Staff in our larger libraries still search the shelves by hand for misplaced books. We want a library shelf-scanning robot that drives along the shelves at night, reads the tags in the books and reports what is missing or out of order.

1. Our own automation team will build and run it, about 20 a year across the branches.
2. The books carry 13.56 MHz tags. The shelves have six tiers, 290 mm apart, and the middle of the lowest row of books is 305 mm above the floor.
3. Aisles are 900 mm clear. Spines stand in or out by up to 150 mm, and the reader must follow them closely.
4. At rest: at most 600 mm wide, 750 mm long and 1.6 m tall, so that it passes our doors and staff can see over it. At most 60 kg.
5. Read at 0.15 m/s or faster; travel between aisles at 0.4 m/s or faster.
6. Every reading position must carry 1 kg.
7. Eight hours on one charge at an average of 90 W, from a 24 V system.
8. Indoor use on hard floors and short carpet, with 1:12 ramps. It must stay put on a ramp without power.
9. Cleaners may be about. It must stop for a person in its path, have an emergency stop, and never restart by itself. Pressing against a shelf must not tip it over.
10. One person must be able to push it away when it is dead, and change the battery without stripping the body.
11. A middle-priced machine: sound bought parts, nothing exotic.
12. The work goes to a small sheet-metal and machine shop. Twenty a year will not pay for hardened moulds, and two fitters assemble each machine.

## Design

**What six tiers and a dark aisle ask**

The rows of books are centred at 305, 595, 885, 1175, 1465 and 1755 mm. I estimate 50 kg, or 490 N, with the centre of mass 108 mm behind the drive axle. A 1:12 ramp then pulls with 490/12 = 41 N.

**1. Two antennas, three tiers each**

- Six fixed antennas would read everything in one pass, but need a mast of about 1.9 m. One antenna needs six passes.
- Two antennas, 868 mm apart, need three passes and about 600 mm of lift. Their centres cover 305 to 905 and 1173 to 1773 mm.
- Both look to one side. The robot reads one shelf on the way up the aisle, turns at the end, and reads the opposite shelf on the way back.

**2. A lift that folds below 1.6 m**

- A fixed column that guides the upper arm at its own height would pass 1.66 m, which is too tall.
- A single mast on one rail from 345 to 1300 mm would fit. Its top carriage would sit about 410 mm below the upper arm, and its screw would need 600 mm of travel.
- I choose two stages. A screw lifts the middle stage 300 mm, and a 2 mm rope over a 72 mm sheave lifts the mast another 300. The mast's top carriage is 256 mm below the upper arm. The price is a second guide's play, felt most at full height.
- Screw load, with estimated masses and 1 kg on each arm: (2.5 + 2 × 7.5) × 9.81 = 172 N. The motor gives 0.9 Nm × 2π/0.008 m × 0.5 = 350 N.
- An 8 mm lead does not lock itself, so the motor has a power-off brake.
- The rope ends in a load cell. Below 30 N or above 130 N the lift stops.
- If a single rope parted, the mast would drop up to 300 mm onto its rubber stop. A second 2 mm rope, with its own ends and 2 mm of slack, therefore runs in a second groove of the sheave. I expect it to catch the 7.5 kg with a jerk of about 400 N, where such a rope holds about 2000; a drop test must prove it. The load cell then reads under 30 N, and the lift stops.

**3. Following the spines before the antenna arrives**

- The robot drives tail first. Two ultrasonic sensors per arm sit on a boom, the leading one 252 mm ahead of the antenna's edge. At 0.2 m/s that is 1.26 s; the arm's full 200 mm takes 1 s.
- Each arm is a 12 mm rail sliding through two fixed blocks, driven by a belt. One kilogram at full reach hangs 310 mm beyond the outer block: 3.0 Nm, or 84 N on the inner block and 94 N on the outer, 36 mm apart.
- Metal close to a 13.56 MHz loop detunes it. The last part of the arm is therefore polycarbonate, the antenna ABS and its screws nylon. The tip fitting ends 29 mm behind the loop.

**4. Not pushing itself over**

Arm motors of 0.45 Nm would press with 0.45/0.0064 = 70 N each at standstill. At full height both together would make 70 × (1.77 + 0.91) = 188 Nm, while the weight, with the rear castors turned inward, resists with 490 × 0.127 = 62 Nm. Drivers set to 20 N would leave 54 Nm, but only while they keep that setting. The arms therefore have flat motors of 0.09 Nm, on drivers that give no more than the motors' 1 A. They cannot press harder than 0.09/0.0064 = 14 N each, or 14 × 2.68 = 38 Nm. At speed about 9 N are left to move 2 kg; whether that keeps up with the spines must be tested.

**5. A base that keeps its tyres on the floor**

- Two driven 190 mm wheels steer; one castor stands on the nose side of the axle and two on the tail side.
- With rigid castors, the tyres would hang 25 × 80/378 = 5 mm in the air at the foot of a ramp. The front castor therefore rides on a sprung arm, 15 mm up and 4 mm down.
- The axle lies at 95 mm, below the chassis floor. Motors in line with it would run into the castor arm, so they sit 79 mm higher and drive by belt.
- Torque at each wheel: 0.19 × 38 × 0.65 = 4.7 Nm, rated at 4.5. Both give 95 N against 41.
- Each wheel runs on a 12 mm C45 shaft in two 6001 bearings. Half the robot on one wheel, 60 mm outside the outer bearing, makes 245 × 60/170 = 87 MPa. The belt adds a pull of at least 4.5/0.0255 = 177 N, and the keyway a notch; the shaft's fatigue strength has still to be worked out with both.

**6. Stopping for people**

- A safety scanner at the tail guards 600 mm across and 300 mm ahead, or 1000 in transit, with foam bumpers under it and ahead of the tyres.
- At rest the tyres carry about 245 N. With the centre of mass 470 mm up, braking tail first moves 72 × 470/274 = 123 N of that to the rear castors, so at a friction of 0.6 the tyres grip with about 72 N. From 0.5 m/s they slide 87 mm; with the scanner's delay I expect about 150 mm. Down a 1:12 ramp only 72 − 41 = 31 N brake it: it slides 200 mm. On dust, at a friction of 0.3, 49 − 41 = 8 N let it slide about 800, or 860 with the delay, far beyond a field of 300. Above 0.25 m/s the safety relay's speed monitor therefore switches the scanner to a field of 1000. It reads the wheels, and tyres that slip as the robot slows would hide its speed. From 0.5 to 0.25 m/s it then takes 0.25/0.16 = 1.6 s, so the relay must keep the long field for 2 s after the wheels have slowed. Up to 0.25 m/s the robot slides 0.25²/(2 × 0.16) m, or 195 mm, and 30 more for the delay, so 300 leaves 75 for the scanner's measuring error. If its data sheet gives more, the short field must grow. Under a friction of 0.3 even 1000 soon falls short, and with the 175 N then left on the tyres, one under 41/175 = 0.23 never stops it: such ramps need a non-slip surface.
- Nose first, bumpers are the only safety guard, so a speed monitor holds the robot to 0.1 m/s.
- Two contactors in series cut all motors. A reset button must be pressed before anything moves again.

**7. Cables and energy**

- Six 5 mm cables hang in loops of 85 mm radius between frame and mast. Motor leads keep to the aisle side, sensor and antenna leads to the shelf side.
- A 25.6 V, 30 Ah pack holds 768 Wh, or 8.5 h at 90 W. It lies low, and slides out rearward through a notch in the skirt.

**Making twenty a year**

- Chassis, bumpers and brackets: laser-cut and folded sheet, mostly 5052, which bends without cracking. The tail bumper that carries the rear castors is 6.35 mm steel.
- Frame: sawn 20 mm profile. Column, stage post and push tube: sawn 6061 square tube.
- Most plates and blocks: laser-cut 6061, with bearing seats and tapped holes machined afterwards.
- Body: four 3 mm ABS covers, thermoformed over simple moulds and trimmed. Each pulls off sideways, so nothing may undercut in that direction. The back and its hatch are bent sheet.
- Belt guards, cable combs and sensor clips: printed PETG.
- Bought: motors, wheels, castors, guides, belts, battery, scanners, reader, computer, drivers and safety relay.

**Assembly and service**

1. Press the nuts into the chassis; fit castors, battery tray, drives and bumpers.
2. Build frame and column on the deck, and bolt the deck down.
3. Fit the lift motor, screw and stage; hang the mast and reeve both ropes.
4. Fit the electronics plate and the wiring.
5. Drop the covers over their pins and close the back.
6. Bolt on both arms through the front slot.
7. Slide in the battery and close the tail.

Six screws open the hatch to the electronics. Four release the tail panel for the battery; the tail scanner comes away with it.

**Check against the brief**

- Tiers: met, within 2 mm of each centre. Reading rate through real books, and whether the reads tell the order of thin neighbours: to be tested.
- Aisle: met; at full reach the robot takes about 735 mm. It turns in an 860 mm circle, so it should turn at the aisle's end.
- Spine depth: met, 200 mm.
- Size at rest: met, about 535 wide, 643 long and 1417 tall.
- Mass: 50 kg estimated; to be weighed.
- Speed: met for travel; 3000/38 = 79 rpm would give 0.79 m/s, and the speed monitor allows 0.5. Reading at 0.2 m/s isn't shown until the reading rate and the arms' following are tested.
- 1 kg at each antenna: lift force met; sag at full reach to be tested.
- Eight hours: met when new, with 768 Wh against 720, but only if the pack gives at least 94% of its rating; a discharge test must show that. A pack that has lost over 6% of its capacity falls short. To last until a fifth is lost, it needs 720/0.8 = 900 Wh: 36 Ah, about 1.4 kg heavier, in a larger bay.
- Ramp: the drives and brakes have twice the force needed. With the tail downhill the tyres carry only about 175 N; on a dusty floor, at a friction of 0.3, they grip with 52 N against 41, so this must be tested on the real floors. Short carpet: the drives have 95 − 41 = 54 N left for its drag on a ramp; the drag has to be measured.
- Stopping for people: not met in front of an extended antenna, nor down a ramp with a friction under 0.3 until it has a non-slip surface; elsewhere to be validated. The grip of the real ramps must be measured. On the shelf side an extended antenna reaches 186 mm beyond the guarded field, where only the ultrasonic sensors and the navigation scanner look, and neither is a safety device. The booms and arms do not break away. Both need mounts that yield along the aisle and open the stop circuit; the sag they add must be tested.
- Emergency stop and no self-restart: met; a latching two-channel button on the back, about 1.3 m up, opens both contactors, and they stay open until the reset.
- Tipping: 38 Nm against 62, whatever the drivers' setting; to be tested, as must whether the arms keep up with the spines.
- Moving it dead: a quarter-turn knob opens both brakes by cable. I expect about 20 N to roll it on the level, and 41 more on a ramp; the force has to be measured.
- Battery change: met; the 7 kg pack is 220 mm wide with its top at 227, and the notch is 260 wide and reaches up to 232.
- Price: not costed; parts and shop work have to be priced before release.

One more weak spot: at a crawl on a dusty floor, a square lip of little more than 2 mm can stop the rear castors, so door strips need bevelled edges.

**Open points**

The model that follows has neither the yielding mounts nor the larger pack.

- Holding up release: the yielding mounts, the grip of the real ramps, the wheel shafts' fatigue strength, and the price. For the mounts, the force at which they give way, a pivot that adds little sag and the switch in the stop circuit have to be worked out.
- Holding it up too, unless the libraries agree to replace packs early, which they haven't yet been asked: the larger pack. Room for about a fifth more volume has to be found under the deck.

design.py (build123d, millimetres) builds the pieces and their assembly, and ends with product, the parts list, where each made piece names the folder of its shop programs. Its other words: bodies: what moves as one, the first standing still; joins: how the copies of a body hold; joints: a tree, each at 0 in the pose drawn; stops: copies that meet at the end of a range; couples: gears, screws, belts and cables; rolls: how it runs on the floor; springs: their two ends; cables: drawn only; order: each copy with the way it comes from, and how far; show: about six seconds of the product at work; along: threaded on before the wire is fixed; yearly: how many are made in a year; spec: the ratings, loads, sizes and flows of such a product; drives: what moves each axis; tools: tool points with their payload. Part 1 of 5:

FILE: design.py
"""AuRoSS library shelf-scanning robot: a two-wheel base, a telescopic lift and two arms with RFID antennas.

The slotted front looks along -x, the shelf lies on +y, and the floor is z = 0.
It scans while driving along +x, so that the sonars on the booms pass each book before the antennas do.
"""

import math
from collections import defaultdict
from contextlib import contextmanager
from functools import cache

from build123d import *


UP, DOWN, FRONT, REAR, SHELF, AISLE = (0, 0, 1), (0, 0, -1), (-1, 0, 0), (1, 0, 0), (0, 1, 0), (0, -1, 0)
SIDES = (1, -1)  # shelf side (the robot's right), aisle side
CUT = Mode.SUBTRACT
PITCH = {3: 0.5, 4: 0.7, 5: 0.8, 6: 1, 8: 1.25}
CLEAR = {3: 3.4, 4: 4.5, 5: 5.5, 6: 6.6, 8: 8.4}
WASHER, LARGE_WASHER = {4: (9, 4.3, 0.8), 5: (10, 5.3, 1), 6: (12, 6.4, 0.5)}, {4: (12, 4.3, 1), 5: (15, 5.3, 1.2)}  # outside, bore, thickness
CLINCH = {4: (5.4, 7.9, 2), 5: (6.4, 8.7, 2), 6: (8.7, 11, 4)}  # hole, body, height
DOWEL_HOLE, DOWEL_SLIP = {d: d - 0.02 for d in (3, 4, 8)}, 0.1  # ISO 2338 pins are pressed into reamed holes, and slip into drilled ones

# ---- Skin
WALL = 3
SKIN_TOP, SKIN_BOTTOM = 1470, 130
# One half, front to rear, running 29 past the middle for the forming tool:
# tower top (x, y), foot of the neck, shoulder crease, hem (x, y), blend on the tower and on the skirt.
SKIN = [
    ((-158, -29), (-158, -29, 380), (-240, -29, 334), (-242, -29), (0, 0)),
    ((-148, 146), (-148, 148, 384), (-221, 159, 331), (-219, 161), (26, 14)),
    ((-90, 163), (-82, 167, 386), (-103, 252, 343), (-100, 243), (60, 22)),
    ((10, 172), (72, 177, 384), (79, 219, 338), (58, 226), (90, 22)),
    ((60, 166), (142, 170, 394), (137, 201, 377), (105, 212), (60, 22)),
    ((149, 145), (276, 145, 394), (284, 177, 376), (194, 182), (14, 16)),
    ((173, -29), (300, -29, 394), (321, -29, 376), (242, -29), (0, 0)),
]
NECK_BLEND, CREASE_BLEND = 12, 9
SEAM_FRONT, SEAM_ANGLE, SEAM_GAP = (-150, 479), 9, 1
RIM = [(-200, 1301), (152, 1417)]  # (x, z) of the sloping top edge
HEM = [(-260, 258), (-100, 166)]  # (x, z) of the skirt's rising front edge
SLOT = 216
RIB_T, GLUE_LINE = 6, 0.12
BATTERY_GATE = (130, 232)  # half width and top of the notch that the battery slides out through
LIGHT_RIB = [(-260, 246), (-222, 246), (-222, 322), (-145, 365), (-145, 478), (-260, 478)]
SPINE_RIB = [(340, BATTERY_GATE[1] + 1), (340, 543), (263, 543), (283, 376), (249, BATTERY_GATE[1] + 1)]
LIGHT_LENGTHS = (80, 140)  # in the skirt, in the tower
SKIRT_RIB_X, SKIRT_RIB_Y, SKIRT_RIB_TAB = (-172, 152), 150, (22, 10)  # the tab puts the front screw where a driver passes between tyre and bumper
SKIRT_SCREWS, SKIRT_TIE_X = [(-160, 150), (140, 165)], 48
TOWER_RIB_X = (-30, 135)
COVER_PIN, PIN_HOLE = (10, 10), 10.3  # diameter and height of the pins that the covers' inner ribs drop over
# The tower is two formed sides and a rear panel
# The back is two flat facets; its pieces are drawn along their ridge
BACK_FOOT = (296, 0, 394)
BACK_LEAN = math.atan2(SKIN[5][1][0] - SKIN[5][0][0], SKIN_TOP - BACK_FOOT[2])
BACK_VEE = math.atan2((SKIN[6][1][0] - SKIN[5][1][0]) * math.cos(BACK_LEAN), SKIN[5][1][1] - SKIN[6][1][1])
BACK = Location(BACK_FOOT, (0, -math.degrees(BACK_LEAN), 0))
BACK_SPAN, BACK_BEND = (155, 1030), 30
HATCH_OPENING, HATCH_SPAN, HATCH_HALF = (80, 184, 820), (172, 832), 104
BACK_SCREW_Y, PANEL_SCREWS, HATCH_SCREWS = 96, (164, 900), (202, 502, 802)
LAP_STRIP, LAP_Y, LAP_SPAN = (40, 6), 108, (157, 915)
CONTROL_ROW, CONTROL_HOLE, CONTROL_PLATE = 925, 22.3, (82, (845, 995))  # the grey plate's half width and span
CONTROLS = {"Stop button": (70, CONTROL_ROW), "Reset button": (24, CONTROL_ROW), "Isolator": (-24, CONTROL_ROW), "Charge socket": (-70, CONTROL_ROW),
            "Brake release": (-47, CONTROL_ROW + 40)}  # (y, s) of each
BACK_VENTS = [(y, s) for y in (-48, 48) for s in range(470, 531, 12)]

# ---- Base
# The axle lies 108 ahead of the centre of mass: 58 Nm hold the rear castors down, and brakes or drives give 53 with the lift raised
WHEEL_D, TYRE_W, AXLE_X = 190, 47, -80
AXLE_Z = WHEEL_D / 2
CHASSIS_T, CHASSIS_R = 3.04, 4
CHASSIS_X, CHASSIS_HALF, CHASSIS_LIP = (-150, 208), 124, 150
CASTOR_H, TAIL_PLATE_T = 95.25, 6.35
FLOOR_Z, DECK_Z, DECK_T = CASTOR_H + TAIL_PLATE_T, 238, 6.35
FLOOR_TOP, CHASSIS_TOP = FLOOR_Z + CHASSIS_T, DECK_Z - DECK_T
NOSE_FLOOR = [(-150, 112), (-160, 112), (-202, 55)]
NOSE, TAIL = [(-132, 0), (-160, 0), (-207, 60)], (172, 213.5)
PANEL_T, PANEL_TOP, NOSE_GROMMET, TAIL_TOP = 1.52, 224, (40, 120), 219
NOSE_SCREWS, TAIL_SCREWS = [(-141, 125), (-141, 200)], [(187, 120), (187, 152)]
DECK = [(-222, 50, 20), (-208, 148, 20), (-150, 178, 20), (150, 178, 20), (195, 152, 10), (218, 100, 20)]
DECK_SCREWS = [(x, s * 139) for x in (-132, 60, 182) for s in SIDES]
DECK_WAYS, SCANNER_WAY, BIG_WAY, SMALL_WAY = [(-18, 68), (-18, -68)], (-195, 117), 32, 16
MOTOR_WELL = (64, 110)  # with the battery out, the lift motor drops into it and tilts out
CASTORS = {"front": (-160, 0), "right": (218, 85), "left": (218, -85)}
CASTOR_D, CASTOR_TRAIL, CASTOR_PLATE, CASTOR_HOLES = 75, 24, 60, 45
BATTERY_X, BATTERY, BATTERY_STRAP = 22, (170, 220, 115), (90, 25, 15)  # the strap's length, width and finger gap
TRAY_T, TRAY_X, TRAY_WALL, TRAY_FLARE, TRAY_STOP = 1.52, (28, 130, CHASSIS_X[1]), 36, (24, 7), 62
# The pack slides onto a floating plug in the tray's stop, so that no lead lies in its way
PLUG_H, PLUG_BODY, PLUG_NOSE, PLUG_BACK, PLUG_SCREWS = 46, (34, 16), 12, 22, [(-24, 0), (24, 0)]
RUNNER, RUNNER_Y, RUNNER_X, RUNNER_SCREWS, RUNNER_SUNK = (20, 6), 32, (32, 212, 258), (70, 150), 0.5  # x: front end, head and foot of the ramp
TRAY_SCREWS = [(x, s * RUNNER_Y) for x in RUNNER_SCREWS for s in SIDES]
BATTERY_Z = FLOOR_TOP + TRAY_T + RUNNER[1]
CUSHION, CUSHION_Y = (25, 24, 25), 90  # the tail panel squeezes the foam's length by 5 with about 40 N
BUMPER = [(-191, -226), (-208, -139), (-226, -48), (-226, 48), (-208, 139), (-191, 226)]
BUMPER_BACK = [(-181, 226), (-181, 152, 6), (-135, 130), (-135, 72), (-156, 36), (-194, 36)]
BUMPER_T, BUMPER_R, BUMPER_DROP, BUMPER_PAD = 3.04, 4, 62, (84, 50, 20)
SKID_DROP = 78  # the middle flange reaches lower, and catches the robot if it pitches forward
BUMPER_SCREWS = [(x, s * y) for x, y in ((-185, 52), (-148, 95)) for s in SIDES]
SCANNER = Location((-222, 192, FLOOR_Z), (0, 0, 110))
STAND_H, STAND_W, STAND_BACK, SCANNER_POST = 55, 62, -74, 40
STAND_FEET, SCANNER_POSTS, SCANNER_SCREWS = [(-60, -22), (-60, -6), (-42, -20)], [(-60, -22), (-60, 22)], [(20, -20), (20, 20)]
SCANNER_Z = STAND_H + SCANNER_POST
# The tail leads, scanning and in transit. A safety scanner guards its whole width, 145 above the floor. Under that, one pad stands
# 35 ahead of the skirt and two more ahead of the tyres: the three leave no gap across the track
TAIL_PLATE, TAIL_PLATE_R, TAIL_FLANGE = [(160, 118, 6), (254, 118, 10)], 9, (282, 80, 36)  # the flange's inner face, half width and lower edge
TAIL_STAYS, TAIL_PAD, TAIL_PAD_R = [(170, 106), (170, -106)], (150, 50, 60), 40
TAIL_SCANNER, TAIL_SCANNER_AT, TAIL_SCANNER_HOLES = (80, 110), (258, 0, 224.5), 56
TYRE_GUARD, TYRE_PAD = (24, 56, 212), (150, 50, 50)  # the guard's front edge, its flange's middle line and its half width
TYRE_GUARD_SCREWS = [(38, s * y) for y in (56, 98) for s in SIDES]

# ---- The front castor's sprung arm: 15 mm up and 4 down keep the tyres on the floor over thresholds and 1:12 ramps
PACKER_T, CASTOR_ARM_T, CASTOR_NOTCH = 12.7, 12.7, (-127, 34)  # the rear edge and half width of the notch in the floor
CASTOR_ARM_Z = CASTOR_H + PACKER_T
PIVOT_X, PIVOT_Z, PIVOT_PIN = -5, CASTOR_ARM_Z + CASTOR_ARM_T / 2, (8, 24)
PIVOT_BLOCK, PIVOT_SCREWS, PIVOT_PLAY = (36, 19, 12), (-12, 12), 0.2
PIVOT_Y = CASTOR_PLATE / 2 + PIVOT_PLAY + PIVOT_BLOCK[2] / 2
SPRING_X, SPRING_Z = -116, CASTOR_ARM_Z + CASTOR_ARM_T
SPRING_WIRE, SPRING_D, SPRING_COILS, SPRING_FREE, SPRING_FITTED = 3, 28, 5, 46, 40  # 10.6 N/mm: 38 N at the castor, and 120 N at the bump stop
POST_STEM, POST_GUIDE, POST_FLANGE, BUMP_GAP = 11, 20, (31, 4), 11.6
POST_H = SPRING_Z + SPRING_FITTED + POST_FLANGE[1] - FLOOR_TOP

# ---- Wheel drives, about the axle with z outward from the chassis wall
DRIVE_PLATE_T, DRIVE_RECESS, BELT_CENTRES = 6.35, 1.5, 79  # centres of a 280-5M belt on 16 and 32 teeth
BELT_SETTING = 2  # the motor slides so far in its slots, to tension the belt
DRIVE_HALF, DRIVE_SCREWS = 50, [(s * 41, y) for s in SIDES for y in (27, 95)]
HOUSING_D, HOUSING_FLANGE, HOUSING_PCD = 50, 11, 41
BEARING_6001, BEARING_608 = (12, 17.1, 28, 8), (8, 12.5, 22, 7)  # bore, inner ring, outside, width
SEAT_608 = BEARING_608[2] + 0.03  # for retaining compound
BEARING_GAP = 20
OUTER_BEARING_Z = DRIVE_RECESS - BEARING_6001[3]
INNER_BEARING_Z = OUTER_BEARING_Z - BEARING_GAP - BEARING_6001[3]
GEARHEAD_PCD, GEARHEAD_PILOT = 35, 25
PULLEY_Z, PULLEY_W, WHEEL_PULLEY_D, MOTOR_PULLEY_D = 14, 13, 49.8, 24.3
HUB_Z, HUB_FLANGE, HUB_END, HUB_PCD = PULLEY_Z + PULLEY_W, (42, 50), 66, 48
TYRE_Z, RIM_WEB = 34, 5
GUARD_RADII, GUARD_WALL, GUARD_H, GUARD_SINK, GUARD_SCREWS = (32, 26.5), 2, 24, 4, [(-33, 61), (33, 61)]
PILOT_PLAY, SHAFT_TAP = 0.1, 15
KEY, KEY_Z, KEY_SEAT, KEYWAY = (4, 32), 31, 3.5, 7.8  # DIN 6885 A 4 x 4 x 32

# ---- Lift: each size from the mast's front face back
PROFILE, PROFILE_CORE, PROFILE_TAP = 20, 4.2, 14
UPRIGHT_X, UPRIGHT_Y, UPRIGHT_Z = -133, 80, (400, 1195)
CARRIAGE = (7.94, 180, 96)
RAIL_H, RAIL_PITCH, GUIDE_H, BLOCK_TAP, BLOCK_GRIP = 8, 25, 13, 3.5, 3  # MGN12, and how far a screw goes into a block
LONG_BLOCK, SHORT_BLOCK = (45.4, 20), (34.7, 15)  # MGN12H and MGN12C: length, hole pitch
TUBE, TUBE_WALL, COLUMN, COLUMN_WALL = 31.75, 3.175, 38.1, 4.76
CARRIAGE_X = UPRIGHT_X + PROFILE / 2
STAGE_X = CARRIAGE_X + CARRIAGE[0] + GUIDE_H + TUBE / 2
COLUMN_X = STAGE_X + TUBE / 2 + GUIDE_H + COLUMN / 2
PUSH_X, LIFT_STROKE = 52, 300
PLUG_FLANGE, PLUG_DEPTH, PLUG_TAP, PLUG_PLAY = 5, 20, 14, 0.4
COLUMN_Z, STAGE_Z, PUSH_Z = (DECK_Z + PLUG_FLANGE, 1150), (330, 1186), (480, 1270)
COLUMN_RAIL, STAGE_RAIL = (345, 775), (577, 575)  # start, length
STAGE_BLOCKS = (COLUMN_RAIL[0] + LONG_BLOCK[0] / 2, sum(COLUMN_RAIL) - LIFT_STROKE - LONG_BLOCK[0] / 2)
STAGE_SEAT = (6.5, 6 - BLOCK_GRIP)  # bore and floor for M3x6 screws, which go 3 +-0.3 into the blocks whatever the tube measures
BLOCK_PAIR = (-23, 23)  # two blocks behind each carriage plate bear 76 Nm about the rail
PAIR_REACH = BLOCK_PAIR[1] + LONG_BLOCK[0] / 2
CARRIAGE_Z = (STAGE_RAIL[0] + PAIR_REACH, sum(STAGE_RAIL) - LIFT_STROKE - PAIR_REACH)
MAST_BLOCKS = [z + v for z in CARRIAGE_Z for v in BLOCK_PAIR]
DATUM_PIN, DATUM_Y, DATUM_PROUD, DATUM_END = (3, 6), 7.5, 2.5, 50  # each rail is set against two pins
MAST_PIN, MAST_PIN_OUT = (4, 24), 16  # pins through the uprights set the heights of carriage plates and arms
STOP_BLOCK, STOP_PAD_T, STOP_SCREWS = (9.53, 24, 14), 6, (-6, 6)
SHEAVE_D, SHEAVE_W, SHEAVE_Z, ROPE_D = 72, 10, 1232, 2
CATCH_Y, CATCH_SET = -11, 17  # a second rope beside the first, just slack, catches the mast; its stud stands so far out of the carriage plate
ROPE_X = CARRIAGE_X + CARRIAGE[0] / 2
SHEAVE_X = ROPE_X + SHEAVE_D / 2
ANCHOR = COLUMN_X - (ROPE_X + SHEAVE_D)
# The rope's fixed end hangs in a load cell, which tells when the mast is held up or jammed
ANCHOR_AT = Pos(ROPE_X + SHEAVE_D, 0, COLUMN_Z[1] + PLUG_FLANGE)
ANCHOR_T, ANCHOR_FOOT, ANCHOR_PAD, ANCHOR_SPAN = 12.7, 8, 20, (-8, 48, 76)
CELL, CELL_SPAN, CELL_SCREWS = 12.7, (-5, 75), [(55, 0), (70, 0)]
HEAD_T, HEAD_BAND, STAGE_BOLTS, PUSH_BOLTS = 3.04, 36, (1135, 1172), (1205, 1255)
DOUBLER_T, DOUBLER_END, DOUBLER_Z = 2.28, -29, (1246, 1268)  # the bright plates that carry the sheave's axle
CRUSH_SLEEVE, SLEEVE_HOLE = (7.9, 5.3, TUBE), 8.1
KEEPER_R, KEEPER_ANGLE = SHEAVE_D / 2 + 6.5, math.radians(40)  # a sleeve 1 off the sheave's rim keeps the rope in
KEEPER = (SHEAVE_X + KEEPER_R * math.cos(KEEPER_ANGLE), SHEAVE_Z + KEEPER_R * math.sin(KEEPER_ANGLE))
FLAG, FLAG_SCREWS, FLAG_Z = (29, 12, 1.52), (-9.5, -2.5), 420  # steel, 1.65 from the switches
LIFT_SWITCHES, SWITCH_SCREWS = (FLAG_Z, FLAG_Z + 16, FLAG_Z + LIFT_STROKE), (-8, 4)
NEMA23, NEMA23_FLANGE, LANTERN, BEARING_PLATE = 47.14, 5, 50, (62, 12.7)
SCREW_D, SCREW_LEAD, SCREW_LENGTH = 12, 8, 400  # Tr12x8
SCREW_THREAD, SCREW_END = (-18, -27), (6, -41)  # below the shoulder: the lock nut's M8x1, and the drive end's diameter and tip
NUT, NUT_FLANGE, NUT_PCD, NUT_TAP = (16, 12), (32, 4), 24, 8  # diameter and length of the lead nut's body and flange

# ---- Frame
POST_X = (COLUMN_X + COLUMN / 2 + PROFILE / 2, COLUMN_X + COLUMN / 2 + PROFILE / 2 + 115)
POST_Y, POST_TOP = 110, 1150
CROSS_Z, SIDE_Z = (375, 1120), (470, 590, 1090)
COLUMN_SCREW_Y, MOTOR_PLATE_SCREW_Y, LOWER_RIB_PINS = 10, 32, (20, 76)
MOTOR_PLATE_Z, MOTOR_PLATE_T, GUIDE_T = CROSS_Z[0] + PROFILE / 2, 6.35, 10
BEARING_PLATE_Z = MOTOR_PLATE_Z + MOTOR_PLATE_T + LANTERN
THRUST_Z = BEARING_PLATE_Z + BEARING_PLATE[1]
BRACE_T, BRACE_FRONT, BRACE_SCREWS, BRACE_FEET, BRACE_FOOT_Y = 3.04, -110, (300, 545), (-95, -15), 137
LOOP_D, LOOP_YS, LOOP_X, COMB_Y, COMB_SCREW = 5, (32, 40, 54, 62), 82, 47, 24
LOOP_GRIP, CABLE_CLAMP = LOOP_D / 2 - 0.3, (41, 10, 3.04)  # from a cable's middle to the clamp that squeezes it

# ---- Arms, about the rail's axis on the front face of the beam
ARM_Z, ARM_OUT, ARM_STROKE = (1062, 494), (60, 35), 200  # upper, lower
ROOT_T, BEAM_T, ROOT_SCREWS, ROOT_PIN = 12.7, 4.76, (11.3, 24), 2
BEAM_X = UPRIGHT_X - PROFILE / 2 - ROOT_T - BEAM_T
BEAM = [(-106, -9, 2), (98, -9, 6), (104, -17, 3), (192, -17, 3), (192, 10, 3), (197, 18, 2), (214, 18, 2), (214, 57, 3), (194, 57, 3), (168, 33, 3),
        (-22, 33, 3), (-27, 46, 3), (-69, 46, 3), (-74, 33, 3), (-106, 33, 2)]
BELT_Z, ARM_MOTOR_Y, IDLER_Y, NEMA17, GT2_D = 24, -48, 184, 31, 12.2
BELT_DEPTH, BELT_T, BELT_FEED = (5.3, 11.3), 0.63, 40  # GT2 on 20 teeth feeds 40 a turn
ARM_TAIL, ARM_RAIL, RAIL_END, ARM_BLOCKS = -99, 345, 10, (134.35, 170.35)
DOG, JAW, CARRIER_T, CARRIER_SCREWS = 13, (61, 73), 4.6, (10, 60)
TIP_SPAN, TIP_DEPTH, TIP_H, TIP_RAIL_SCREWS, TIP_CHEEK_SCREWS, TIP_SCREW_DEPTH = (298, 352), (9, 25), 20, (310, 335), (320, 345), 19
RAIL_SEAT, TIP_TAP, DOG_DEPTH = 12.1, 7.5, 6
CHEEK_T, CHEEK_TAB, TRUSS_AT, TRUSS_T = 6, 60, 365, 10  # along the rail from its tail
ROUTED_R = 2.5  # inside corners of truss and cheeks
LIMITER, LIMITER_HOLE = (7, 4.3, CHEEK_T), 7.1  # sleeves take the screws' clamp load, and leave the polycarbonate unstressed
CHEEK_HALF, CHEEK_RELIEF = 46, (5, 3)  # a relief on each side of the tab lets the shoulders seat
RAIL_DEPTH = GUIDE_H - RAIL_H / 2
COVER_T, COVER_R, COVER_DEPTH, COVER_TOP = 1.21, 1.5, 20, 33
COVER_SCREWS = [(-95, 25), (110, -12.5)]
MAGNET, MAGNET_AT, DOG_TOP = (4, 2), (DOG / 2, 10), 14  # in the dog, above the rail
ARM_SWITCHES = [(ARM_TAIL + MAGNET_AT[0] + out, MAGNET_AT[1]) for out in (0, ARM_STROKE)]
SWITCH_LEADS = [(y - 3.5, z) for y, z in ARM_SWITCHES]
BOOM_D, BOOM_X, BOOM_AT, HOLDER_T, HOLDER_SCREWS = 9.525, (-230, 228), (204, 47), 12.7, [(204, 24), (204, 35)]
BOOM_WALL, BOOM_HOLE, SONAR_X, ARM_PAD = 1.6, 9.7, (120, 208), (12, 16, 7)
BOOM_GRIP_D, BOOM_GRIP_BORE, BOOM_CAP, BOOM_SLEEVE = 12.5, 9.25, 33, (-153, 48)  # the cap's length; the sleeve's start and length
BOOM_TIP = (20, 8)  # the rubber dome on the leading end: its diameter, and how far it reaches over the tube and beyond it
# Spring pins fix the boom in its holder and the hangers on the boom, and set screws take up the play
BOOM_PIN, BOOM_PIN_TIGHT, BOOM_PINS = (3, 20), 0.04, (BEAM_X - HOLDER_T / 2, *SONAR_X)  # drawn as fitted; 3.4 across when free
# The lower sonars hang down beside the skirt, within its width, to their antenna's tier, 868 below the upper ones
HANGER_T, HANGER_DROP, HANGER_LEG, HANGER_KNEE = 9.53, 299, (13, 23), -140  # the leg's inner and outer face from the boom's axis, and its top

# ---- Antennas
ANTENNA, ANTENNA_RIM, ANTENNA_T, ANTENNA_LIP, FACE_T = (250, 270), 10, 8, 1.5, 2
REBATE = (235, 255, 3.5)
ANTENNA_HOLES, ANTENNA_HOLE_X, FEED_AT, TRIMMER_AT = (-118, -40, 38), 121.25, (0, -40), (0, -62)
TRUSS_RIB, TRUSS_HOLES, TRUSS_BAR, TRUSS_KNOT = 8, (71, 149), (88, 33), (28, 104)
JOINER, JOINER_FLANGE, JOINER_DEPTH, TIP_LUG = (6.35, -8, 14), (9.5, 2), 33, (3, 40)  # SMA bulkhead: its 1/4-36 thread and two ends
BOARD_T, LOOP_BOARD, LOOP_BAND, DAMPER_PITCH = 1.6, (232, 252), 22, 75

# ---- Electronics plate, about the floor below its front face: u toward the shelf, v up
PLATE_T, PLATE_SPAN, PLATE_HALF, PLATE_NECK, PLATE_SCREWS = 4.76, (566, 1210), 120, (97, 1075), (640, 1050)
PLATE = Plane.YZ.offset(POST_X[1] + PROFILE / 2)
MODULE_FOOT, TERMINAL, BOARD_POST = 3, (12, 8, 8), 10
# width, height, depth, and the terminals on the face
MODULES = {
    "Wheel driver": ((120, 70, 30), {"right": (45, -24), "left": (-45, -24), "power": (45, 24), "link": (-45, 24), "brakes": (15, 10), "speed": (-15, 10)}),
    "Contactor": ((45, 58, 49), {"in": (-12, -20), "out": (-12, 20), "coil": (12, 0)}),
    "Converter": ((60, 70, 26), {"power": (20, -24), "computer": (-20, -24), "scanner": (0, 2), "controller": (-20, 12), "reader": (-5, 26)}),
    "Safety relay": ((45, 100, 40), {"power": (12, -30), "first": (-12, -24), "second": (12, -17), "brakes": (-12, -11), "bumper": (12, -4), "tail bumper": (-12, 2),
                                    "button": (12, 9), "reset": (-12, 15), "charger": (12, 22), "status": (-12, 28), "scanner": (12, 35), "release": (-12, 41), "speed": (12, -43)}),
    "Lift driver": ((72, 100, 30), {"power": (20, -38), "motor": (-20, 0), "step": (-20, 38)}),
    "Arm driver": ((54, 100, 24), {"power": (-12, -38), "motor": (-14, 16), "step": (14, 38)}),
    "Computer": ((150, 100, 36), {"power": (50, 38), "wheels": (-30, -38), "scanner": (60, -38), "tail scanner": (25, -25), "controller": (0, 38), "reader": (-45, 26)}),
    "Reader": ((150, 84, 26), {"power": (45, -30), "link": (-45, -30), "upper": (32, 30), "lower": (52, 30)}),
}
# Each unit's piece and place; all of them stand behind the hatch
UNITS = {
    "Wheel driver": ("Wheel driver", -30, 617), "First contactor": ("Contactor", 62, 617), "Second contactor": ("Contactor", 62, 711),
    "Lift driver": ("Lift driver", -56, 820), "Upper driver": ("Arm driver", 10, 820), "Lower driver": ("Arm driver", 67, 820),
    "Computer": ("Computer", -24, 944), "Safety relay": ("Safety relay", 76, 944), "Converter": ("Converter", 66, 1053), "Reader": ("Reader", 0, 1154),
}
# width, height, place, and the middle of each socket
BOARDS = {
    "Power board": ((130, 90), (-28, 711), {"battery": (-50, 0), "isolator": (-30, 16), "contactors": (-2, 6), "charge": (-50, -30), "sense": (-31, -40), "logic": (-12, -36),
                                            "safety": (14, -39), "wheels": (50, -26), "lift": (50, -8), "upper": (50, 10), "lower": (50, 28)}),
    "Gap controller": ((130, 80), (-32, 1053), {"power": (44, -34), "link": (20, -34), "sense": (-16, -34), "lift": (-40, -34), "upper": (-58, -18), "lower": (58, -18),
                                                "switches": (-58, 4), "status": (58, 2), "light 1": (58, 18), "light 2": (-58, 22), "light 3": (-44, 34), "rope": (-18, 34),
                                                "upper sensors": (18, 34), "lower sensors": (42, 34)}),
}
BOARD_EDGE = 5


def seam_z(x):
    return SEAM_FRONT[1] + (x - SEAM_FRONT[0]) * math.tan(math.radians(SEAM_ANGLE))


def square(across, along=None):
    return [(a * across / 2, b * (along or across) / 2) for a in SIDES for b in SIDES]


def ring(diameter, start=45):
    return [(diameter / 2 * math.cos(a), diameter / 2 * math.sin(a)) for a in (math.radians(start + 90 * k) for k in range(4))]


def both_sides(half):
    """An outline from its half on +y."""
    return [*half, *((p[0], -p[1], *p[2:]) for p in reversed(half))]


def rail_holes(rail):
    """Every second hole takes a screw."""
    return [rail[0] + RAIL_PITCH * (k + 0.5) for k in range(0, rail[1] // RAIL_PITCH, 2)]


def stop_places(rail):
    beyond = STOP_PAD_T + STOP_BLOCK[2] / 2
    return rail[0] - beyond, sum(rail) + beyond


def datum_pins(rail):
    return [(DATUM_Y, z) for z in (rail[0] + DATUM_END, sum(rail) - DATUM_END)]


def module_screws(name):
    width, height, _ = MODULES[name][0]
    return [(s * (width / 2 - 10), s * (height / 2 + 5)) for s in SIDES]


def board_screws(name):
    width, height = BOARDS[name][0]
    return [(k * (width / 2 - BOARD_EDGE), s * (height / 2 - BOARD_EDGE)) for k in (-1, 0, 1) for s in SIDES]


def at(point, way=UP, x=None):
    """A place whose z points along way."""
    return Plane(point, x_dir=x, z_dir=way).location


def facet(y, s, lift=0):
    """A place on the tower's back, y from the ridge and s along it, with z outward."""
    out = Vector(math.cos(BACK_VEE), math.copysign(math.sin(BACK_VEE), y), 0)
    return at(Vector(-abs(y) * math.tan(BACK_VEE), y, s) + out * lift, out, UP)


# ---------------------------------------------------------------- Features


def outline(points, plane=Plane.XY):
    """A sketch through corners (u, v) or (u, v, radius)."""
    if sum(a[0] * b[1] - b[0] * a[1] for a, b in zip(points, [*points[1:], points[0]])) < 0:
        points = points[::-1]
    face = Face(Wire.make_polygon([p[:2] for p in points]))
    for u, v, radius in (p for p in points if len(p) > 2 and p[2]):
        face = face.fillet_2d(radius, [min(face.vertices(), key=lambda c: math.hypot(c.X - u, c.Y - v))])
    return plane * face


def oblong(u, v, radius=0, plane=Plane.XY):
    return outline([(u[0], v[0], radius), (u[1], v[0], radius), (u[1], v[1], radius), (u[0], v[1], radius)], plane)


def centred(size):
    return -size / 2, size / 2


def folded(line, t, radius, plane=Plane.XY):
    """The section of a sheet of thickness t bent along this middle line, with that inside radius."""
    points = [Vector(p) for p in line]
    ways = [(b - a).normalized() for a, b in zip(points, points[1:])]
    left, right = [], []
    for p, a, b in zip(points, [ways[0], *ways], [*ways, ways[-1]]):
        mitre = Vector(-a.Y - b.Y, a.X + b.X) * (t / 2 / (1 + a.dot(b)))
        turn = round(a.cross(b).Z, 6)
        left.append((p.X + mitre.X, p.Y + mitre.Y, turn and radius + t * (turn < 0)))
        right.append((p.X - mitre.X, p.Y - mitre.Y, turn and radius + t * (turn > 0)))
    return outline(left + right[::-1], plane)


def block(x, y, z, mode=Mode.ADD):
    extrude(oblong(x, y, 0, Plane.XY.offset(z[0])), z[1] - z[0], mode=mode)


def rounds(points, d, length, way=UP, mode=Mode.ADD):
    with Locations(*(at(p, way) for p in points)):
        Cylinder(d / 2, length, align=(Align.CENTER, Align.CENTER, Align.MIN), mode=mode)


def drill(points, d, depth, way=UP):
    rounds(points, d, depth, way, CUT)


def tap_blind(points, d, depth, way=UP):
    drill(points, d, depth, way)
    drill(points, d - PITCH[d], depth + 3 * PITCH[d], way)


def countersink(points, d, depth, way=UP, sunk=0):
    """For an ISO 10642 screw whose head lies so far under the face."""
    drill(points, CLEAR[d], depth, way)
    with Locations(*(at(p, way) for p in points)):
        Cone(1.12 * d + sunk, CLEAR[d] / 2, 1.12 * d + sunk - CLEAR[d] / 2, align=(Align.CENTER, Align.CENTER, Align.MIN), mode=CUT)


def slots(points, length, width, depth, plane=Plane.XY, turn=0):
    with BuildSketch(plane) as sketch:
        with Locations(*points):
            SlotOverall(length, width, rotation=turn)
    extrude(sketch.sketch, depth, mode=CUT)


def turned(profile, mode=Mode.ADD):
    """Revolves corners (radius, z) about z."""
    revolve(outline(profile, Plane.XZ), Axis.Z, mode=mode)


def hexagon(flats, z, mode=Mode.ADD):
    corners = [(flats / math.sqrt(3) * math.cos(k * math.pi / 3), flats / math.sqrt(3) * math.sin(k * math.pi / 3)) for k in range(6)]
    extrude(outline(corners, Plane.XY.offset(z[0])), z[1] - z[0], mode=mode)


def across_y(y):
    """The (x, z) plane at that y; it extrudes toward -y."""
    return Plane.XZ.offset(-y)


# ---------------------------------------------------------------- Covers


def blended(row, backs):
    """The control points of a row of corners, each rounded from so far back."""
    points = [row[0]]
    for a, p, b, back in zip(row, row[1:], row[2:], backs):
        before, after = (p + (q - p).normalized() * min(back, 0.45 * (q - p).length) for q in (a, b))
        points += [before, p, after]
    return [*points, row[-1]]


def spans(count):
    """Which control points make each straight and each blend."""
    return [s for i in range(1, count - 1, 3) for s in ([i - 1, i], [i, i + 1, i + 2])] + [[count - 2, count - 1]]


@cache
def skin(depth=0):
    """Half of the body as one solid: facets with blended creases, sunk by depth."""
    stations = [[Vector(*top, SKIN_TOP), Vector(neck), Vector(crease), Vector(*hem, SKIN_BOTTOM)] for top, neck, crease, hem, _ in SKIN]
    rings = [blended([s[k] for s in stations], [row[4][k > 1] for row in SKIN[1:-1]]) for k in range(4)]
    net = [blended(column, (NECK_BLEND, CREASE_BLEND)) for column in zip(*rings)]
    n, m = len(net), len(net[0])

    def inward(i, j):
        along = [net[b][j] - net[a][j] for a, b in ((i - 1, i), (i, i + 1)) if a >= 0 and b < n]
        down = [net[i][b] - net[i][a] for a, b in ((j - 1, j), (j, j + 1)) if a >= 0 and b < m]
        normals = [v.cross(u).normalized() for u in along for v in down]
        mean = sum(normals, Vector())
        mean = Vector(mean.X, mean.Y * (0 < i < n - 1), mean.Z * (0 < j < m - 1))
        return mean * (len(normals) / sum(mean.dot(k) for k in normals))

    points = [[net[i][j] + inward(i, j) * depth for j in range(m)] for i in range(n)]
    faces = [Face.make_bezier_surface([[points[i][j] for j in v] for i in u]) for u in spans(n) for v in spans(m)]
    chords = [Edge.make_line(points[0][j], points[-1][j]) for j in (0, -1)]
    faces += [Face(Wire([chords[j], *(Edge.make_bezier(*(points[i][j] for i in u)) for u in spans(n))])) for j in (0, -1)]
    faces.append(Face(Wire([*chords, *(Edge.make_bezier(*(points[i][j] for j in v)) for i in (0, -1) for v in spans(m))])))
    return Solid(Shell(faces)).fix()


def shell_within(side_view, from_y):
    with BuildPart() as shell:
        add(skin())
        add(skin(WALL), mode=CUT)
        extrude(outline(side_view, across_y(from_y)), 300, dir=SHELF, mode=Mode.INTERSECT)
    return shell.part


def other_hand(part):
    with BuildPart() as mirrored:
        add(part)
        mirror(about=Plane.XZ, mode=Mode.REPLACE)
    return mirrored.part


@cache
def make_right_skirt():
    with BuildPart() as skirt:
        add(shell_within([*HEM, (350, HEM[1][1]), (350, seam_z(350)), (HEM[0][0], seam_z(HEM[0][0]))], RIB_T / 2 + GLUE_LINE))
        block((0, 350), (0, BATTERY_GATE[0]), (SKIN_BOTTOM, BATTERY_GATE[1]), CUT)
    return skirt.part


def make_left_skirt():
    return other_hand(make_right_skirt())


@cache
def make_right_tower_side():
    return shell_within([*RIM, (350, RIM[1][1]), (350, seam_z(350) + SEAM_GAP), (RIM[0][0], seam_z(RIM[0][0]) + SEAM_GAP)], SLOT / 2)


def make_left_tower_side():
    return other_hand(make_right_tower_side())


def skin_section(plane, depth=0):
    """The cut through the skin in that plane, laid flat."""
    cut = plane.to_local_coords(skin(depth).split(plane, Keep.BOTTOM))
    return max((f for f in cut.faces().filter_by(Plane.XY) if abs(f.center().Z) < 1e-3), key=lambda f: f.area)


def centre_rib(side_view):
    """A rib between the skirt's halves, flush with them outside and bonded to the right one."""
    with BuildPart() as rib:
        extrude(skin_section(across_y(RIB_T / 2)), RIB_T, dir=UP)
        extrude(outline(side_view), RIB_T, mode=Mode.INTERSECT)
    return rib.part


def make_light_rib():
    return centre_rib(LIGHT_RIB)


def make_spine_rib():
    return centre_rib(SPINE_RIB)


def wall_rib(z, plan, screws, hole=7):
    """A level rib whose outer edge is bonded to the inside of the skin; holes of 7 let the cover be set."""
    with BuildPart() as rib:
        extrude(skin_section(Plane.XY.offset(z + RIB_T / 2), WALL + GLUE_LINE), RIB_T, dir=UP)
        extrude(outline(plan), RIB_T, mode=Mode.INTERSECT)
        drill(screws, hole, RIB_T)
    return rib.part


TONGUE_X = (POST_X[0] + PROFILE / 2 + 2, POST_X[1] - PROFILE / 2 - 2)


def make_lower_skirt_rib():
    (x0, x1), y, (length, width) = SKIRT_RIB_X, SKIRT_RIB_Y, SKIRT_RIB_TAB
    plan = [(x0, y - width, 5), (x0 + length, y - width, 5), (x0 + length + width, y, 5), (x1, y, 5), (x1, 300), (x0, 300)]
    return wall_rib(DECK_Z, plan, SKIRT_SCREWS, 5)  # for M4 inserts


def make_upper_skirt_rib():
    (x0, x1), inner = TONGUE_X, POST_Y - PROFILE / 2 - 2
    return wall_rib(SIDE_Z[0] + PROFILE / 2, [(x0, inner, 3), (x1, inner, 3), (x1, 300), (x0, 300)], [(SKIRT_TIE_X, POST_Y)], PIN_HOLE)


def make_lower_tower_rib():
    (x0, x1), (t0, t1), inner, outer = TOWER_RIB_X, TONGUE_X, POST_Y - PROFILE / 2 - 2, POST_Y + PROFILE / 2 + 2
    plan = [(x0, outer, 5), (t0, outer, 1), (t0, inner, 3), (t1, inner, 3), (t1, outer, 1), (x1, outer, 5), (x1, 300), (x0, 300)]
    return wall_rib(SIDE_Z[1] + PROFILE / 2, plan, [(x, POST_Y) for x in LOWER_RIB_PINS], PIN_HOLE)


def make_upper_tower_rib():
    (x0, x1), inner = TOWER_RIB_X, POST_Y - PROFILE / 2 - 2
    return wall_rib(POST_TOP, [(x0, inner, 5), (x1, inner, 5), (x1, 300), (x0, 300)], [(x, POST_Y) for x in POST_X])


def back_sheet(half, span, lift, radius):
    """A sheet bent over the back's ridge, its middle standing so far off the skin."""
    ends = [facet(s * half, 0, lift).position for s in SIDES]
    line = [(ends[0].X, ends[0].Y), (lift / math.cos(BACK_VEE), 0), (ends[1].X, ends[1].Y)]
    extrude(folded(line, WALL, radius, Plane.XY.offset(span[0])), span[1] - span[0])


def back_holes(spots, d):
    with Locations(*(facet(y, s) for y, s in spots)):
        Cylinder(d / 2, 6 * WALL, mode=CUT)


def make_rear_panel():
    half, low, high = HATCH_OPENING
    with BuildPart() as panel:
        back_sheet(SLOT / 2 - 1, BACK_SPAN, -WALL / 2, BACK_BEND)
        edges = [facet(s * half, 0, lift).position for s, lift in ((1, 12), (1, -12), (-1, -12), (-1, 12))]
        extrude(outline([(p.X, p.Y) for p in edges], Plane.XY.offset(low)), high - low, mode=CUT)
        back_holes([(s * BACK_SCREW_Y, v) for s in SIDES for v in PANEL_SCREWS + HATCH_SCREWS], CLEAR[4])
        back_holes(CONTROLS.values(), CONTROL_HOLE)
    return panel.part


def make_control_plate():
    """Bonded inside the rear panel, which it stiffens behind the controls."""
    with BuildPart() as plate:
        back_sheet(*CONTROL_PLATE, -1.5 * WALL, BACK_BEND - WALL)
        back_holes(CONTROLS.values(), CONTROL_HOLE)
    return plate.part


def make_hatch():
    with BuildPart() as hatch:
        back_sheet(HATCH_HALF, HATCH_SPAN, WALL / 2, BACK_BEND + WALL)
        back_holes([(s * BACK_SCREW_Y, v) for s in SIDES for v in HATCH_SCREWS], CLEAR[4])
        for y, s in BACK_VENTS:
            slots([(0, 0)], 60, 4, 3 * WALL, Plane(facet(y, s, -WALL)), 90)
    return hatch.part


def make_lap_strip():
    """Along x, with its row of inserts on y = 0."""
    width, t = LAP_STRIP
    inner = LAP_Y - width / 2 - BACK_SCREW_Y
    with BuildPart() as strip:
        extrude(oblong(LAP_SPAN, (inner, inner + width), 3), t)
        drill([(s, 0) for s in PANEL_SCREWS + HATCH_SCREWS], 5, t)
    return strip.part


# ---------------------------------------------------------------- Base

DRIVES = [at((AXLE_X, s * CHASSIS_HALF, AXLE_Z), (0, s, 0), (-s, 0, 0)) for s in SIDES]
CASTOR_SCREWS = {name: [(x + u, y + v) for u, v in square(CASTOR_HOLES)] for name, (x, y) in CASTORS.items()}
# The rear castors' front screws go through the tail bumper into the chassis; the others are tapped in the bumper
TAIL_BOLTS, TAIL_TAPS = ([p for p in CASTOR_SCREWS["right"] + CASTOR_SCREWS["left"] if (p[0] < CHASSIS_X[1]) == under] for under in (True, False))
PIVOT_BOLTS = [(PIVOT_X + u, s * PIVOT_Y) for u in PIVOT_SCREWS for s in SIDES]
STAND_SCREWS = [tuple((SCANNER * Pos(u, v)).position)[:2] for u, v in STAND_FEET]


def make_chassis():
    t, wall = CHASSIS_T, CHASSIS_HALF - CHASSIS_T / 2
    low, high = FLOOR_Z + t / 2, CHASSIS_TOP - t / 2
    with BuildPart() as chassis:
        line = [(-CHASSIS_LIP, high), (-wall, high), (-wall, low), (wall, low), (wall, high), (CHASSIS_LIP, high)]
        extrude(folded(line, t, CHASSIS_R, Plane.YZ.offset(CHASSIS_X[0])), CHASSIS_X[1] - CHASSIS_X[0])
        extrude(outline(both_sides(NOSE_FLOOR), Plane.XY.offset(FLOOR_Z)), t)
        block((NOSE_FLOOR[-1][0], CASTOR_NOTCH[0]), centred(2 * CASTOR_NOTCH[1]), (FLOOR_Z, FLOOR_TOP), CUT)
        for s in SIDES:  # notches for the bearing housings
            block((AXLE_X - 29, AXLE_X + 29), sorted((s * 82, s * CHASSIS_LIP)), (AXLE_Z, AXLE_Z + 29), CUT)
        walls = [([(AXLE_X, AXLE_Z + BELT_CENTRES)], 52), ([(AXLE_X + u, AXLE_Z + v) for u, v in DRIVE_SCREWS], CLINCH[5][0]), (NOSE_SCREWS + TAIL_SCREWS, CLINCH[4][0])]
        for spots, d in walls:
            drill([(x, -CHASSIS_HALF, z) for x, z in spots], d, 2 * CHASSIS_HALF, SHELF)
        drill([(*p, FLOOR_Z) for p in [*TAIL_BOLTS, *TAIL_STAYS, (SPRING_X, 0)]], CLINCH[6][0], t)
        drill([(*p, FLOOR_Z) for p in BUMPER_SCREWS + TYRE_GUARD_SCREWS + TRAY_SCREWS + PIVOT_BOLTS], CLINCH[4][0], t)
        drill([(*p, CHASSIS_TOP) for p in DECK_SCREWS], CLINCH[6][0], t, DOWN)
    return chassis.part


def make_nose_panel():
    side = CHASSIS_HALF + PANEL_T / 2
    with BuildPart() as nose:
        extrude(folded(both_sides([(x, y or side) for x, y in NOSE]), PANEL_T, 3, Plane.XY.offset(FLOOR_Z)), PANEL_TOP - FLOOR_Z)
        drill([(x, -CHASSIS_LIP, z) for x, z in NOSE_SCREWS], CLEAR[4], 2 * CHASSIS_LIP, SHELF)
        drill([(NOSE[2][0] - 5, *NOSE_GROMMET)], SMALL_WAY, 10, REAR)
    return nose.part


def make_tail_panel():
    """Notched over the battery's runners; the tail scanner hangs from its tab."""
    t, foot, (x, _, z), half = CHASSIS_T, FLOOR_Z + 2, TAIL_SCANNER_AT, TAIL_SCANNER[0] / 2
    with BuildPart() as tail:
        extrude(folded(both_sides([(u, CHASSIS_HALF + t / 2) for u in TAIL]), t, CHASSIS_R, Plane.XY.offset(foot)), TAIL_TOP - foot)
        extrude(folded([(TAIL[1], TAIL_TOP - 1), (TAIL[1], z + t / 2), (x + half - 4, z + t / 2)], t, CHASSIS_R, across_y(half)), 2 * half)
        fillet(tail.edges().filter_by(Axis.Z).group_by(Axis.X)[-1], 8)
        drill([(u, -CHASSIS_LIP, v) for u, v in TAIL_SCREWS], CLEAR[4], 2 * CHASSIS_LIP, SHELF)
        drill([(x + u, v, z) for u, v in square(TAIL_SCANNER_HOLES)], CLEAR[4], t)
        slots([(y, (FLOOR_Z + TAIL_TOP) / 2) for y in range(-60, 61, 15)], 70, 5, 10, Plane.YZ.offset(TAIL[1] - 5), 90)
        for s in SIDES:
            block((TAIL[1] - 5, TAIL[1] + 5), [s * RUNNER_Y + v for v in centred(RUNNER[0] + 2)], (foot, BATTERY_Z + 1), CUT)
    return tail.part


def make_tail_bumper():
    """Carries the rear castors behind the chassis, and the tail pad on its flange."""
    t, (x, half, foot) = TAIL_PLATE_T, TAIL_FLANGE
    root = x - TAIL_PLATE_R - 2
    with BuildPart() as bumper:
        extrude(outline(both_sides([*TAIL_PLATE, (root, half)]), Plane.XY.offset(CASTOR_H)), t)
        extrude(folded([(root, CASTOR_H + t / 2), (x + t / 2, CASTOR_H + t / 2), (x + t / 2, foot)], t, TAIL_PLATE_R, across_y(half)), 2 * half)
        drill([(*p, CASTOR_H) for p in TAIL_BOLTS + TAIL_STAYS], CLEAR[6], t)
        drill([(*p, CASTOR_H) for p in TAIL_TAPS], 6, t)
    return bumper.part


def make_tyre_guard():
    """An angle across the chassis's floor, with a pad ahead of each tyre."""
    t, (x0, x1, half) = BUMPER_T, TYRE_GUARD
    with BuildPart() as guard:
        extrude(folded([(x0, FLOOR_Z - t / 2), (x1, FLOOR_Z - t / 2), (x1, TAIL_FLANGE[2])], t, BUMPER_R, across_y(half)), 2 * half)
        fillet(guard.edges().filter_by(Axis.Z).group_by(Axis.X)[0], 12)
        drill([(*p, FLOOR_Z) for p in TYRE_GUARD_SCREWS], CLEAR[4], t, DOWN)
    return guard.part


def make_deck():
    with BuildPart() as deck:
        extrude(outline(both_sides(DECK)), DECK_T)
        drill(DECK_SCREWS, CLEAR[6], DECK_T)
        drill(DECK_WAYS, BIG_WAY, DECK_T)
        drill([SCANNER_WAY], SMALL_WAY, DECK_T)
        extrude(Pos(PUSH_X, 0) * oblong(*map(centred, MOTOR_WELL), 6), DECK_T, mode=CUT)
        drill([(x, s * y) for s in SIDES for x, y in SKIRT_SCREWS], CLEAR[5], DECK_T)  # wide, to set the skirt
        drill([(x, s * BRACE_FOOT_Y) for s in SIDES for x in BRACE_FEET], 5, DECK_T)
        countersink([(x, s * POST_Y) for x in POST_X for s in SIDES], 5, DECK_T)
        countersink([(COLUMN_X + s * ANCHOR, 0) for s in SIDES], 4, DECK_T)
    return deck.part

def make_battery_tray():
    """Two guides with flared mouths, a front stop that carries the plug, and a tongue between the castors' nuts."""
    t, (x0, x1, x2), wall, stop, half = TRAY_T, TRAY_X, BATTERY[1] / 2 + 1 + TRAY_T / 2, BATTERY_X - TRAY_T / 2, 52
    with BuildPart() as tray:
        extrude(folded([(-wall, TRAY_WALL), (-wall, t / 2), (wall, t / 2), (wall, TRAY_WALL)], t, 2, Plane.YZ.offset(x0)), x1 - x0)
        extrude(folded([(stop, TRAY_STOP), (stop, t / 2), (x2, t / 2)], t, 2, across_y(half)), 2 * half)
        for s in SIDES:
            flare = [(x1 - 1, s * wall), (x1 + 8, s * wall), (x1 + 8 + TRAY_FLARE[0], s * (wall + TRAY_FLARE[1]))]
            extrude(folded(flare, t, 2, Plane.XY.offset(10)), TRAY_WALL - 10)
        drill(TRAY_SCREWS, CLEAR[4], t)
        drill(TYRE_GUARD_SCREWS, CLINCH[4][1] + 2.1, t)  # clear of the tyre guard's nuts
        face = Plane.YZ.offset(BATTERY_X - t).shift_origin((BATTERY_X - t, 0, PLUG_H))
        extrude(oblong(*(centred(size + 2) for size in PLUG_BODY), 1, face), t, mode=CUT)
        drill([face.from_local_coords(p) for p in PLUG_SCREWS], CLEAR[3], t, REAR)
    return tray.part


def make_battery_pad():
    """A runner on the tray; its ramp leads the battery up from the tail bumper, over the castors' nuts."""
    (x0, x1, x2), step, seat = RUNNER_X, CHASSIS_X[1] + 1, FLOOR_TOP + TRAY_T
    with BuildPart() as pad:
        side = [(x0, seat), (step, seat), (step, FLOOR_Z), (x2, FLOOR_Z), (x2, FLOOR_Z + 1), (x1, BATTERY_Z, 30), (x0, BATTERY_Z)]
        extrude(outline(side, across_y(RUNNER[0] / 2)), RUNNER[0])
        countersink([(x, 0, BATTERY_Z) for x in RUNNER_SCREWS], 4, RUNNER[1], DOWN, RUNNER_SUNK)
    return pad.part


def make_battery_cushion():
    length, width, t = CUSHION
    with BuildPart() as cushion:
        extrude(oblong((0, length), centred(width)), t)
    return cushion.part


def make_castor_packer():
    with BuildPart() as packer:
        extrude(oblong(centred(CASTOR_PLATE), centred(CASTOR_PLATE), 6), PACKER_T)
        drill(square(CASTOR_HOLES), CLEAR[6], PACKER_T)
    return packer.part


def make_castor_arm():
    half, (pin, length) = CASTOR_PLATE / 2, PIVOT_PIN
    with BuildPart() as arm:
        extrude(oblong((CASTORS["front"][0] - half, PIVOT_X + 10), (-half, half), 4), CASTOR_ARM_T)
        drill(CASTOR_SCREWS["front"], 6, CASTOR_ARM_T)
        drill([(SPRING_X, 0)], POST_STEM + 3, CASTOR_ARM_T)
        for s in SIDES:
            drill([(PIVOT_X, s * half, CASTOR_ARM_T / 2)], DOWEL_HOLE[pin], length / 2 + 2, (0, -s, 0))
    return arm.part


def make_pivot_block():
    length, height, t = PIVOT_BLOCK
    with BuildPart() as pivot:
        extrude(outline([(-length / 2, 0), (length / 2, 0), (length / 2, height, 2), (-length / 2, height, 2)], across_y(t / 2)), t)
        drill([(0, -t / 2, PIVOT_Z - FLOOR_TOP)], PIVOT_PIN[0] + DOWEL_SLIP, t, SHELF)
        drill([(u, 0) for u in PIVOT_SCREWS], CLEAR[4], height)
    return pivot.part


def post_profile():
    """From the foot: the stem through the arm, the shoulder that is its bump stop, the spring's guide and its seat."""
    stem, guide, flange, shoulder, seat = POST_STEM / 2, POST_GUIDE / 2, POST_FLANGE[0] / 2, SPRING_Z + BUMP_GAP - FLOOR_TOP, POST_H - POST_FLANGE[1]
    return [(stem - 0.3, 0), (stem, 0.3), (stem, shoulder), (guide, shoulder), (guide, seat), (flange, seat), (flange, POST_H)]


def make_spring_post():
    with BuildPart() as post:
        turned([(0, 0), *post_profile(), (0, POST_H)])
        drill([(0, 0)], CLEAR[6], POST_H)
    return post.part


def make_castor_spring():
    return sleeve(SPRING_D, SPRING_D - 2 * SPRING_WIRE, SPRING_FITTED)


def bumper_facets():
    """The middle of each front edge of the bumper's plate, the way out from it, and its length."""
    ends = [(Vector(a), Vector(b)) for a, b in zip(BUMPER, BUMPER[1:])]
    return [((a + b) / 2, Vector(a.Y - b.Y, b.X - a.X).normalized(), (b - a).length) for a, b in ends]


def make_bumper():
    t, relief = BUMPER_T, 4
    with BuildPart() as bumper:
        extrude(outline(BUMPER + both_sides(BUMPER_BACK)), t, dir=DOWN)
        for middle, out, length in bumper_facets():
            section = Plane(middle, x_dir=out, z_dir=out.cross(Vector(UP))).offset(relief - length / 2)
            drop = BUMPER_DROP if middle.Y else SKID_DROP
            extrude(folded([(-1, -t / 2), (BUMPER_R + t / 2, -t / 2), (BUMPER_R + t / 2, -drop)], t, BUMPER_R, section), length - 2 * relief)
        drill(BUMPER, 2 * relief, t, DOWN)
        drill(BUMPER_SCREWS + STAND_SCREWS, CLEAR[4], t, DOWN)
    return bumper.part


def make_scanner_stand():
    t = BUMPER_T
    with BuildPart() as stand:
        line = [(30, t / 2), (STAND_BACK, t / 2), (STAND_BACK, STAND_H - t / 2), (STAND_BACK + 24, STAND_H - t / 2)]
        extrude(folded(line, t, BUMPER_R, across_y(STAND_W / 2)), STAND_W)
        fillet(stand.edges().filter_by(Axis.Z).group_by(Axis.X)[-1], 25)
        drill(STAND_FEET, CLINCH[4][0], t)
        drill([(*p, STAND_H) for p in SCANNER_POSTS], CLINCH[4][0], t, DOWN)
    return stand.part


def make_scanner_plate():
    with BuildPart() as plate:
        extrude(outline(both_sides([(STAND_BACK + 4, STAND_W / 2, 4), (31, STAND_W / 2, 8)])), CHASSIS_T)
        drill(SCANNER_POSTS, CLEAR[4], CHASSIS_T)
        drill(SCANNER_SCREWS, CLEAR[3], CHASSIS_T)
    return plate.part


def make_drive_plate():
    t = DRIVE_PLATE_T
    with BuildPart() as plate:
        extrude(outline([(-22, -33, 10), (22, -33, 10), (DRIVE_HALF, 10, 10), (DRIVE_HALF, 110, 8), (-DRIVE_HALF, 110, 8), (-DRIVE_HALF, 10, 10)]), t)
        drill([(0, 0)], HOUSING_D + PILOT_PLAY, DRIVE_RECESS)
        drill([(0, 0)], 24, t)
        for spots, d in (([(0, 0)], GEARHEAD_PILOT + PILOT_PLAY), (ring(GEARHEAD_PCD), CLEAR[4])):
            slots([(u, BELT_CENTRES + v) for u, v in spots], d + BELT_SETTING, d, t, turn=90)
        drill(ring(HOUSING_PCD), CLEAR[4], t)
        drill(DRIVE_SCREWS, CLEAR[5], t)
        drill(GUARD_SCREWS, 4, t)
    return plate.part


def round_pulleys(a, b, centres, z=0):
    """The outline round a circle of radius a at the origin and one of radius b at centres along y."""
    lean = (a - b) / centres
    side = math.sqrt(1 - lean**2)
    with BuildSketch(Plane.XY.offset(z)) as sketch:
        with BuildLine():
            ThreePointArc((-a * side, a * lean), (0, -a), (a * side, a * lean))
            Line((a * side, a * lean), (b * side, centres + b * lean))
            ThreePointArc((b * side, centres + b * lean), (0, centres + b), (-b * side, centres + b * lean))
            Line((-b * side, centres + b * lean), (-a * side, a * lean))
        make_face()
    return sketch.sketch


def make_belt_guard():
    foot, height = DRIVE_PLATE_T, GUARD_H
    with BuildPart() as guard:
        extrude(round_pulleys(*GUARD_RADII, BELT_CENTRES, foot), height, dir=UP)
        (x, y), r = GUARD_SCREWS[1], 7
        extrude(oblong((-x - r, x + r), (y - r, y + r), 4, Plane.XY.offset(foot)), height)
        extrude(round_pulleys(*(r - GUARD_WALL for r in GUARD_RADII), BELT_CENTRES, foot), height - GUARD_WALL, dir=UP, mode=CUT)
        drill([(0, 0, foot)], 28, height)
        drill([(*p, foot + height) for p in GUARD_SCREWS], 9, GUARD_SINK, DOWN)
        countersink([(*p, foot + height - GUARD_SINK) for p in GUARD_SCREWS], 4, height, DOWN)
    return guard.part


def housing_profile():
    """Outside and inside, from the face that lies in the drive plate. The seat takes two 6001 bearings."""
    seat, flange, face, end = BEARING_6001[2] / 2, HOUSING_D / 2, DRIVE_RECESS, INNER_BEARING_Z - 3
    outside = [(flange - 0.5, face), (flange, face - 0.5), (flange, face - HOUSING_FLANGE), (17.5, face - HOUSING_FLANGE), (17.5, end + 0.5), (17, end)]
    inside = [(seat + 0.5, face), (seat, face - 0.5), (seat, INNER_BEARING_Z - 0.1), (12, INNER_BEARING_Z - 0.1), (12, end)]
    return outside, inside


def shaft_profile():
    """From the wheel's end: slip fit for hub and pulley, m5 journals, and the shoulder between them."""
    r, slip, shoulder, end = (BEARING_6001[0] + 0.01) / 2, (BEARING_6001[0] - 0.03) / 2, INNER_BEARING_Z + BEARING_6001[3], HUB_END - 1
    return [(slip - 0.6, end), (slip, end - 0.6), (slip, DRIVE_RECESS + 2), (r, DRIVE_RECESS + 1), (r, OUTER_BEARING_Z), (7.9, OUTER_BEARING_Z),
            (7.9, shoulder), (r, shoulder), (r, INNER_BEARING_Z), (r - 0.5, INNER_BEARING_Z - 0.5)]


def hub_profile():
    z0, z1 = HUB_FLANGE
    outside = [(12.2, HUB_END), (13, HUB_END - 0.8), (13, z1), (31, z1), (31, z0), (13, z0), (13, HUB_Z + 0.5), (12.5, HUB_Z)]
    return outside, [(6.5, HUB_END), (6, HUB_END - 0.5), (6, HUB_Z + 0.5), (6.5, HUB_Z)]


def make_bearing_housing():
    outside, inside = housing_profile()
    with BuildPart() as housing:
        turned(outside + inside[::-1])
        drill([(*p, DRIVE_RECESS) for p in ring(HOUSING_PCD)], 4, HOUSING_FLANGE, DOWN)
    return housing.part


def make_wheel_shaft():
    profile = shaft_profile()
    with BuildPart() as shaft:
        turned([(0, profile[0][1]), *profile, (0, profile[-1][1])])
        slots([(0, KEY_Z)], KEY[1], KEY[0], 5, Plane.YZ.offset(KEY_SEAT), 90)
        tap_blind([(0, 0, profile[0][1])], 6, SHAFT_TAP, DOWN)
    return shaft.part


def keyed_bore(z):
    """A 12 mm bore with a DIN 6885 keyway on +x."""
    drill([(0, 0, z[0])], BEARING_6001[0], z[1] - z[0])
    block((0, KEYWAY), centred(KEY[0]), z, CUT)


def make_wheel_hub():
    outside, inside = hub_profile()
    with BuildPart() as hub:
        turned(outside + inside[::-1])
        keyed_bore((HUB_Z, HUB_END))
        drill([(*p, HUB_FLANGE[0]) for p in ring(HUB_PCD)], 5, HUB_FLANGE[1] - HUB_FLANGE[0])
    return hub.part


WHEEL_SPACER = (15.5, 12.1, PULLEY_Z - DRIVE_RECESS)  # outside, bore, length
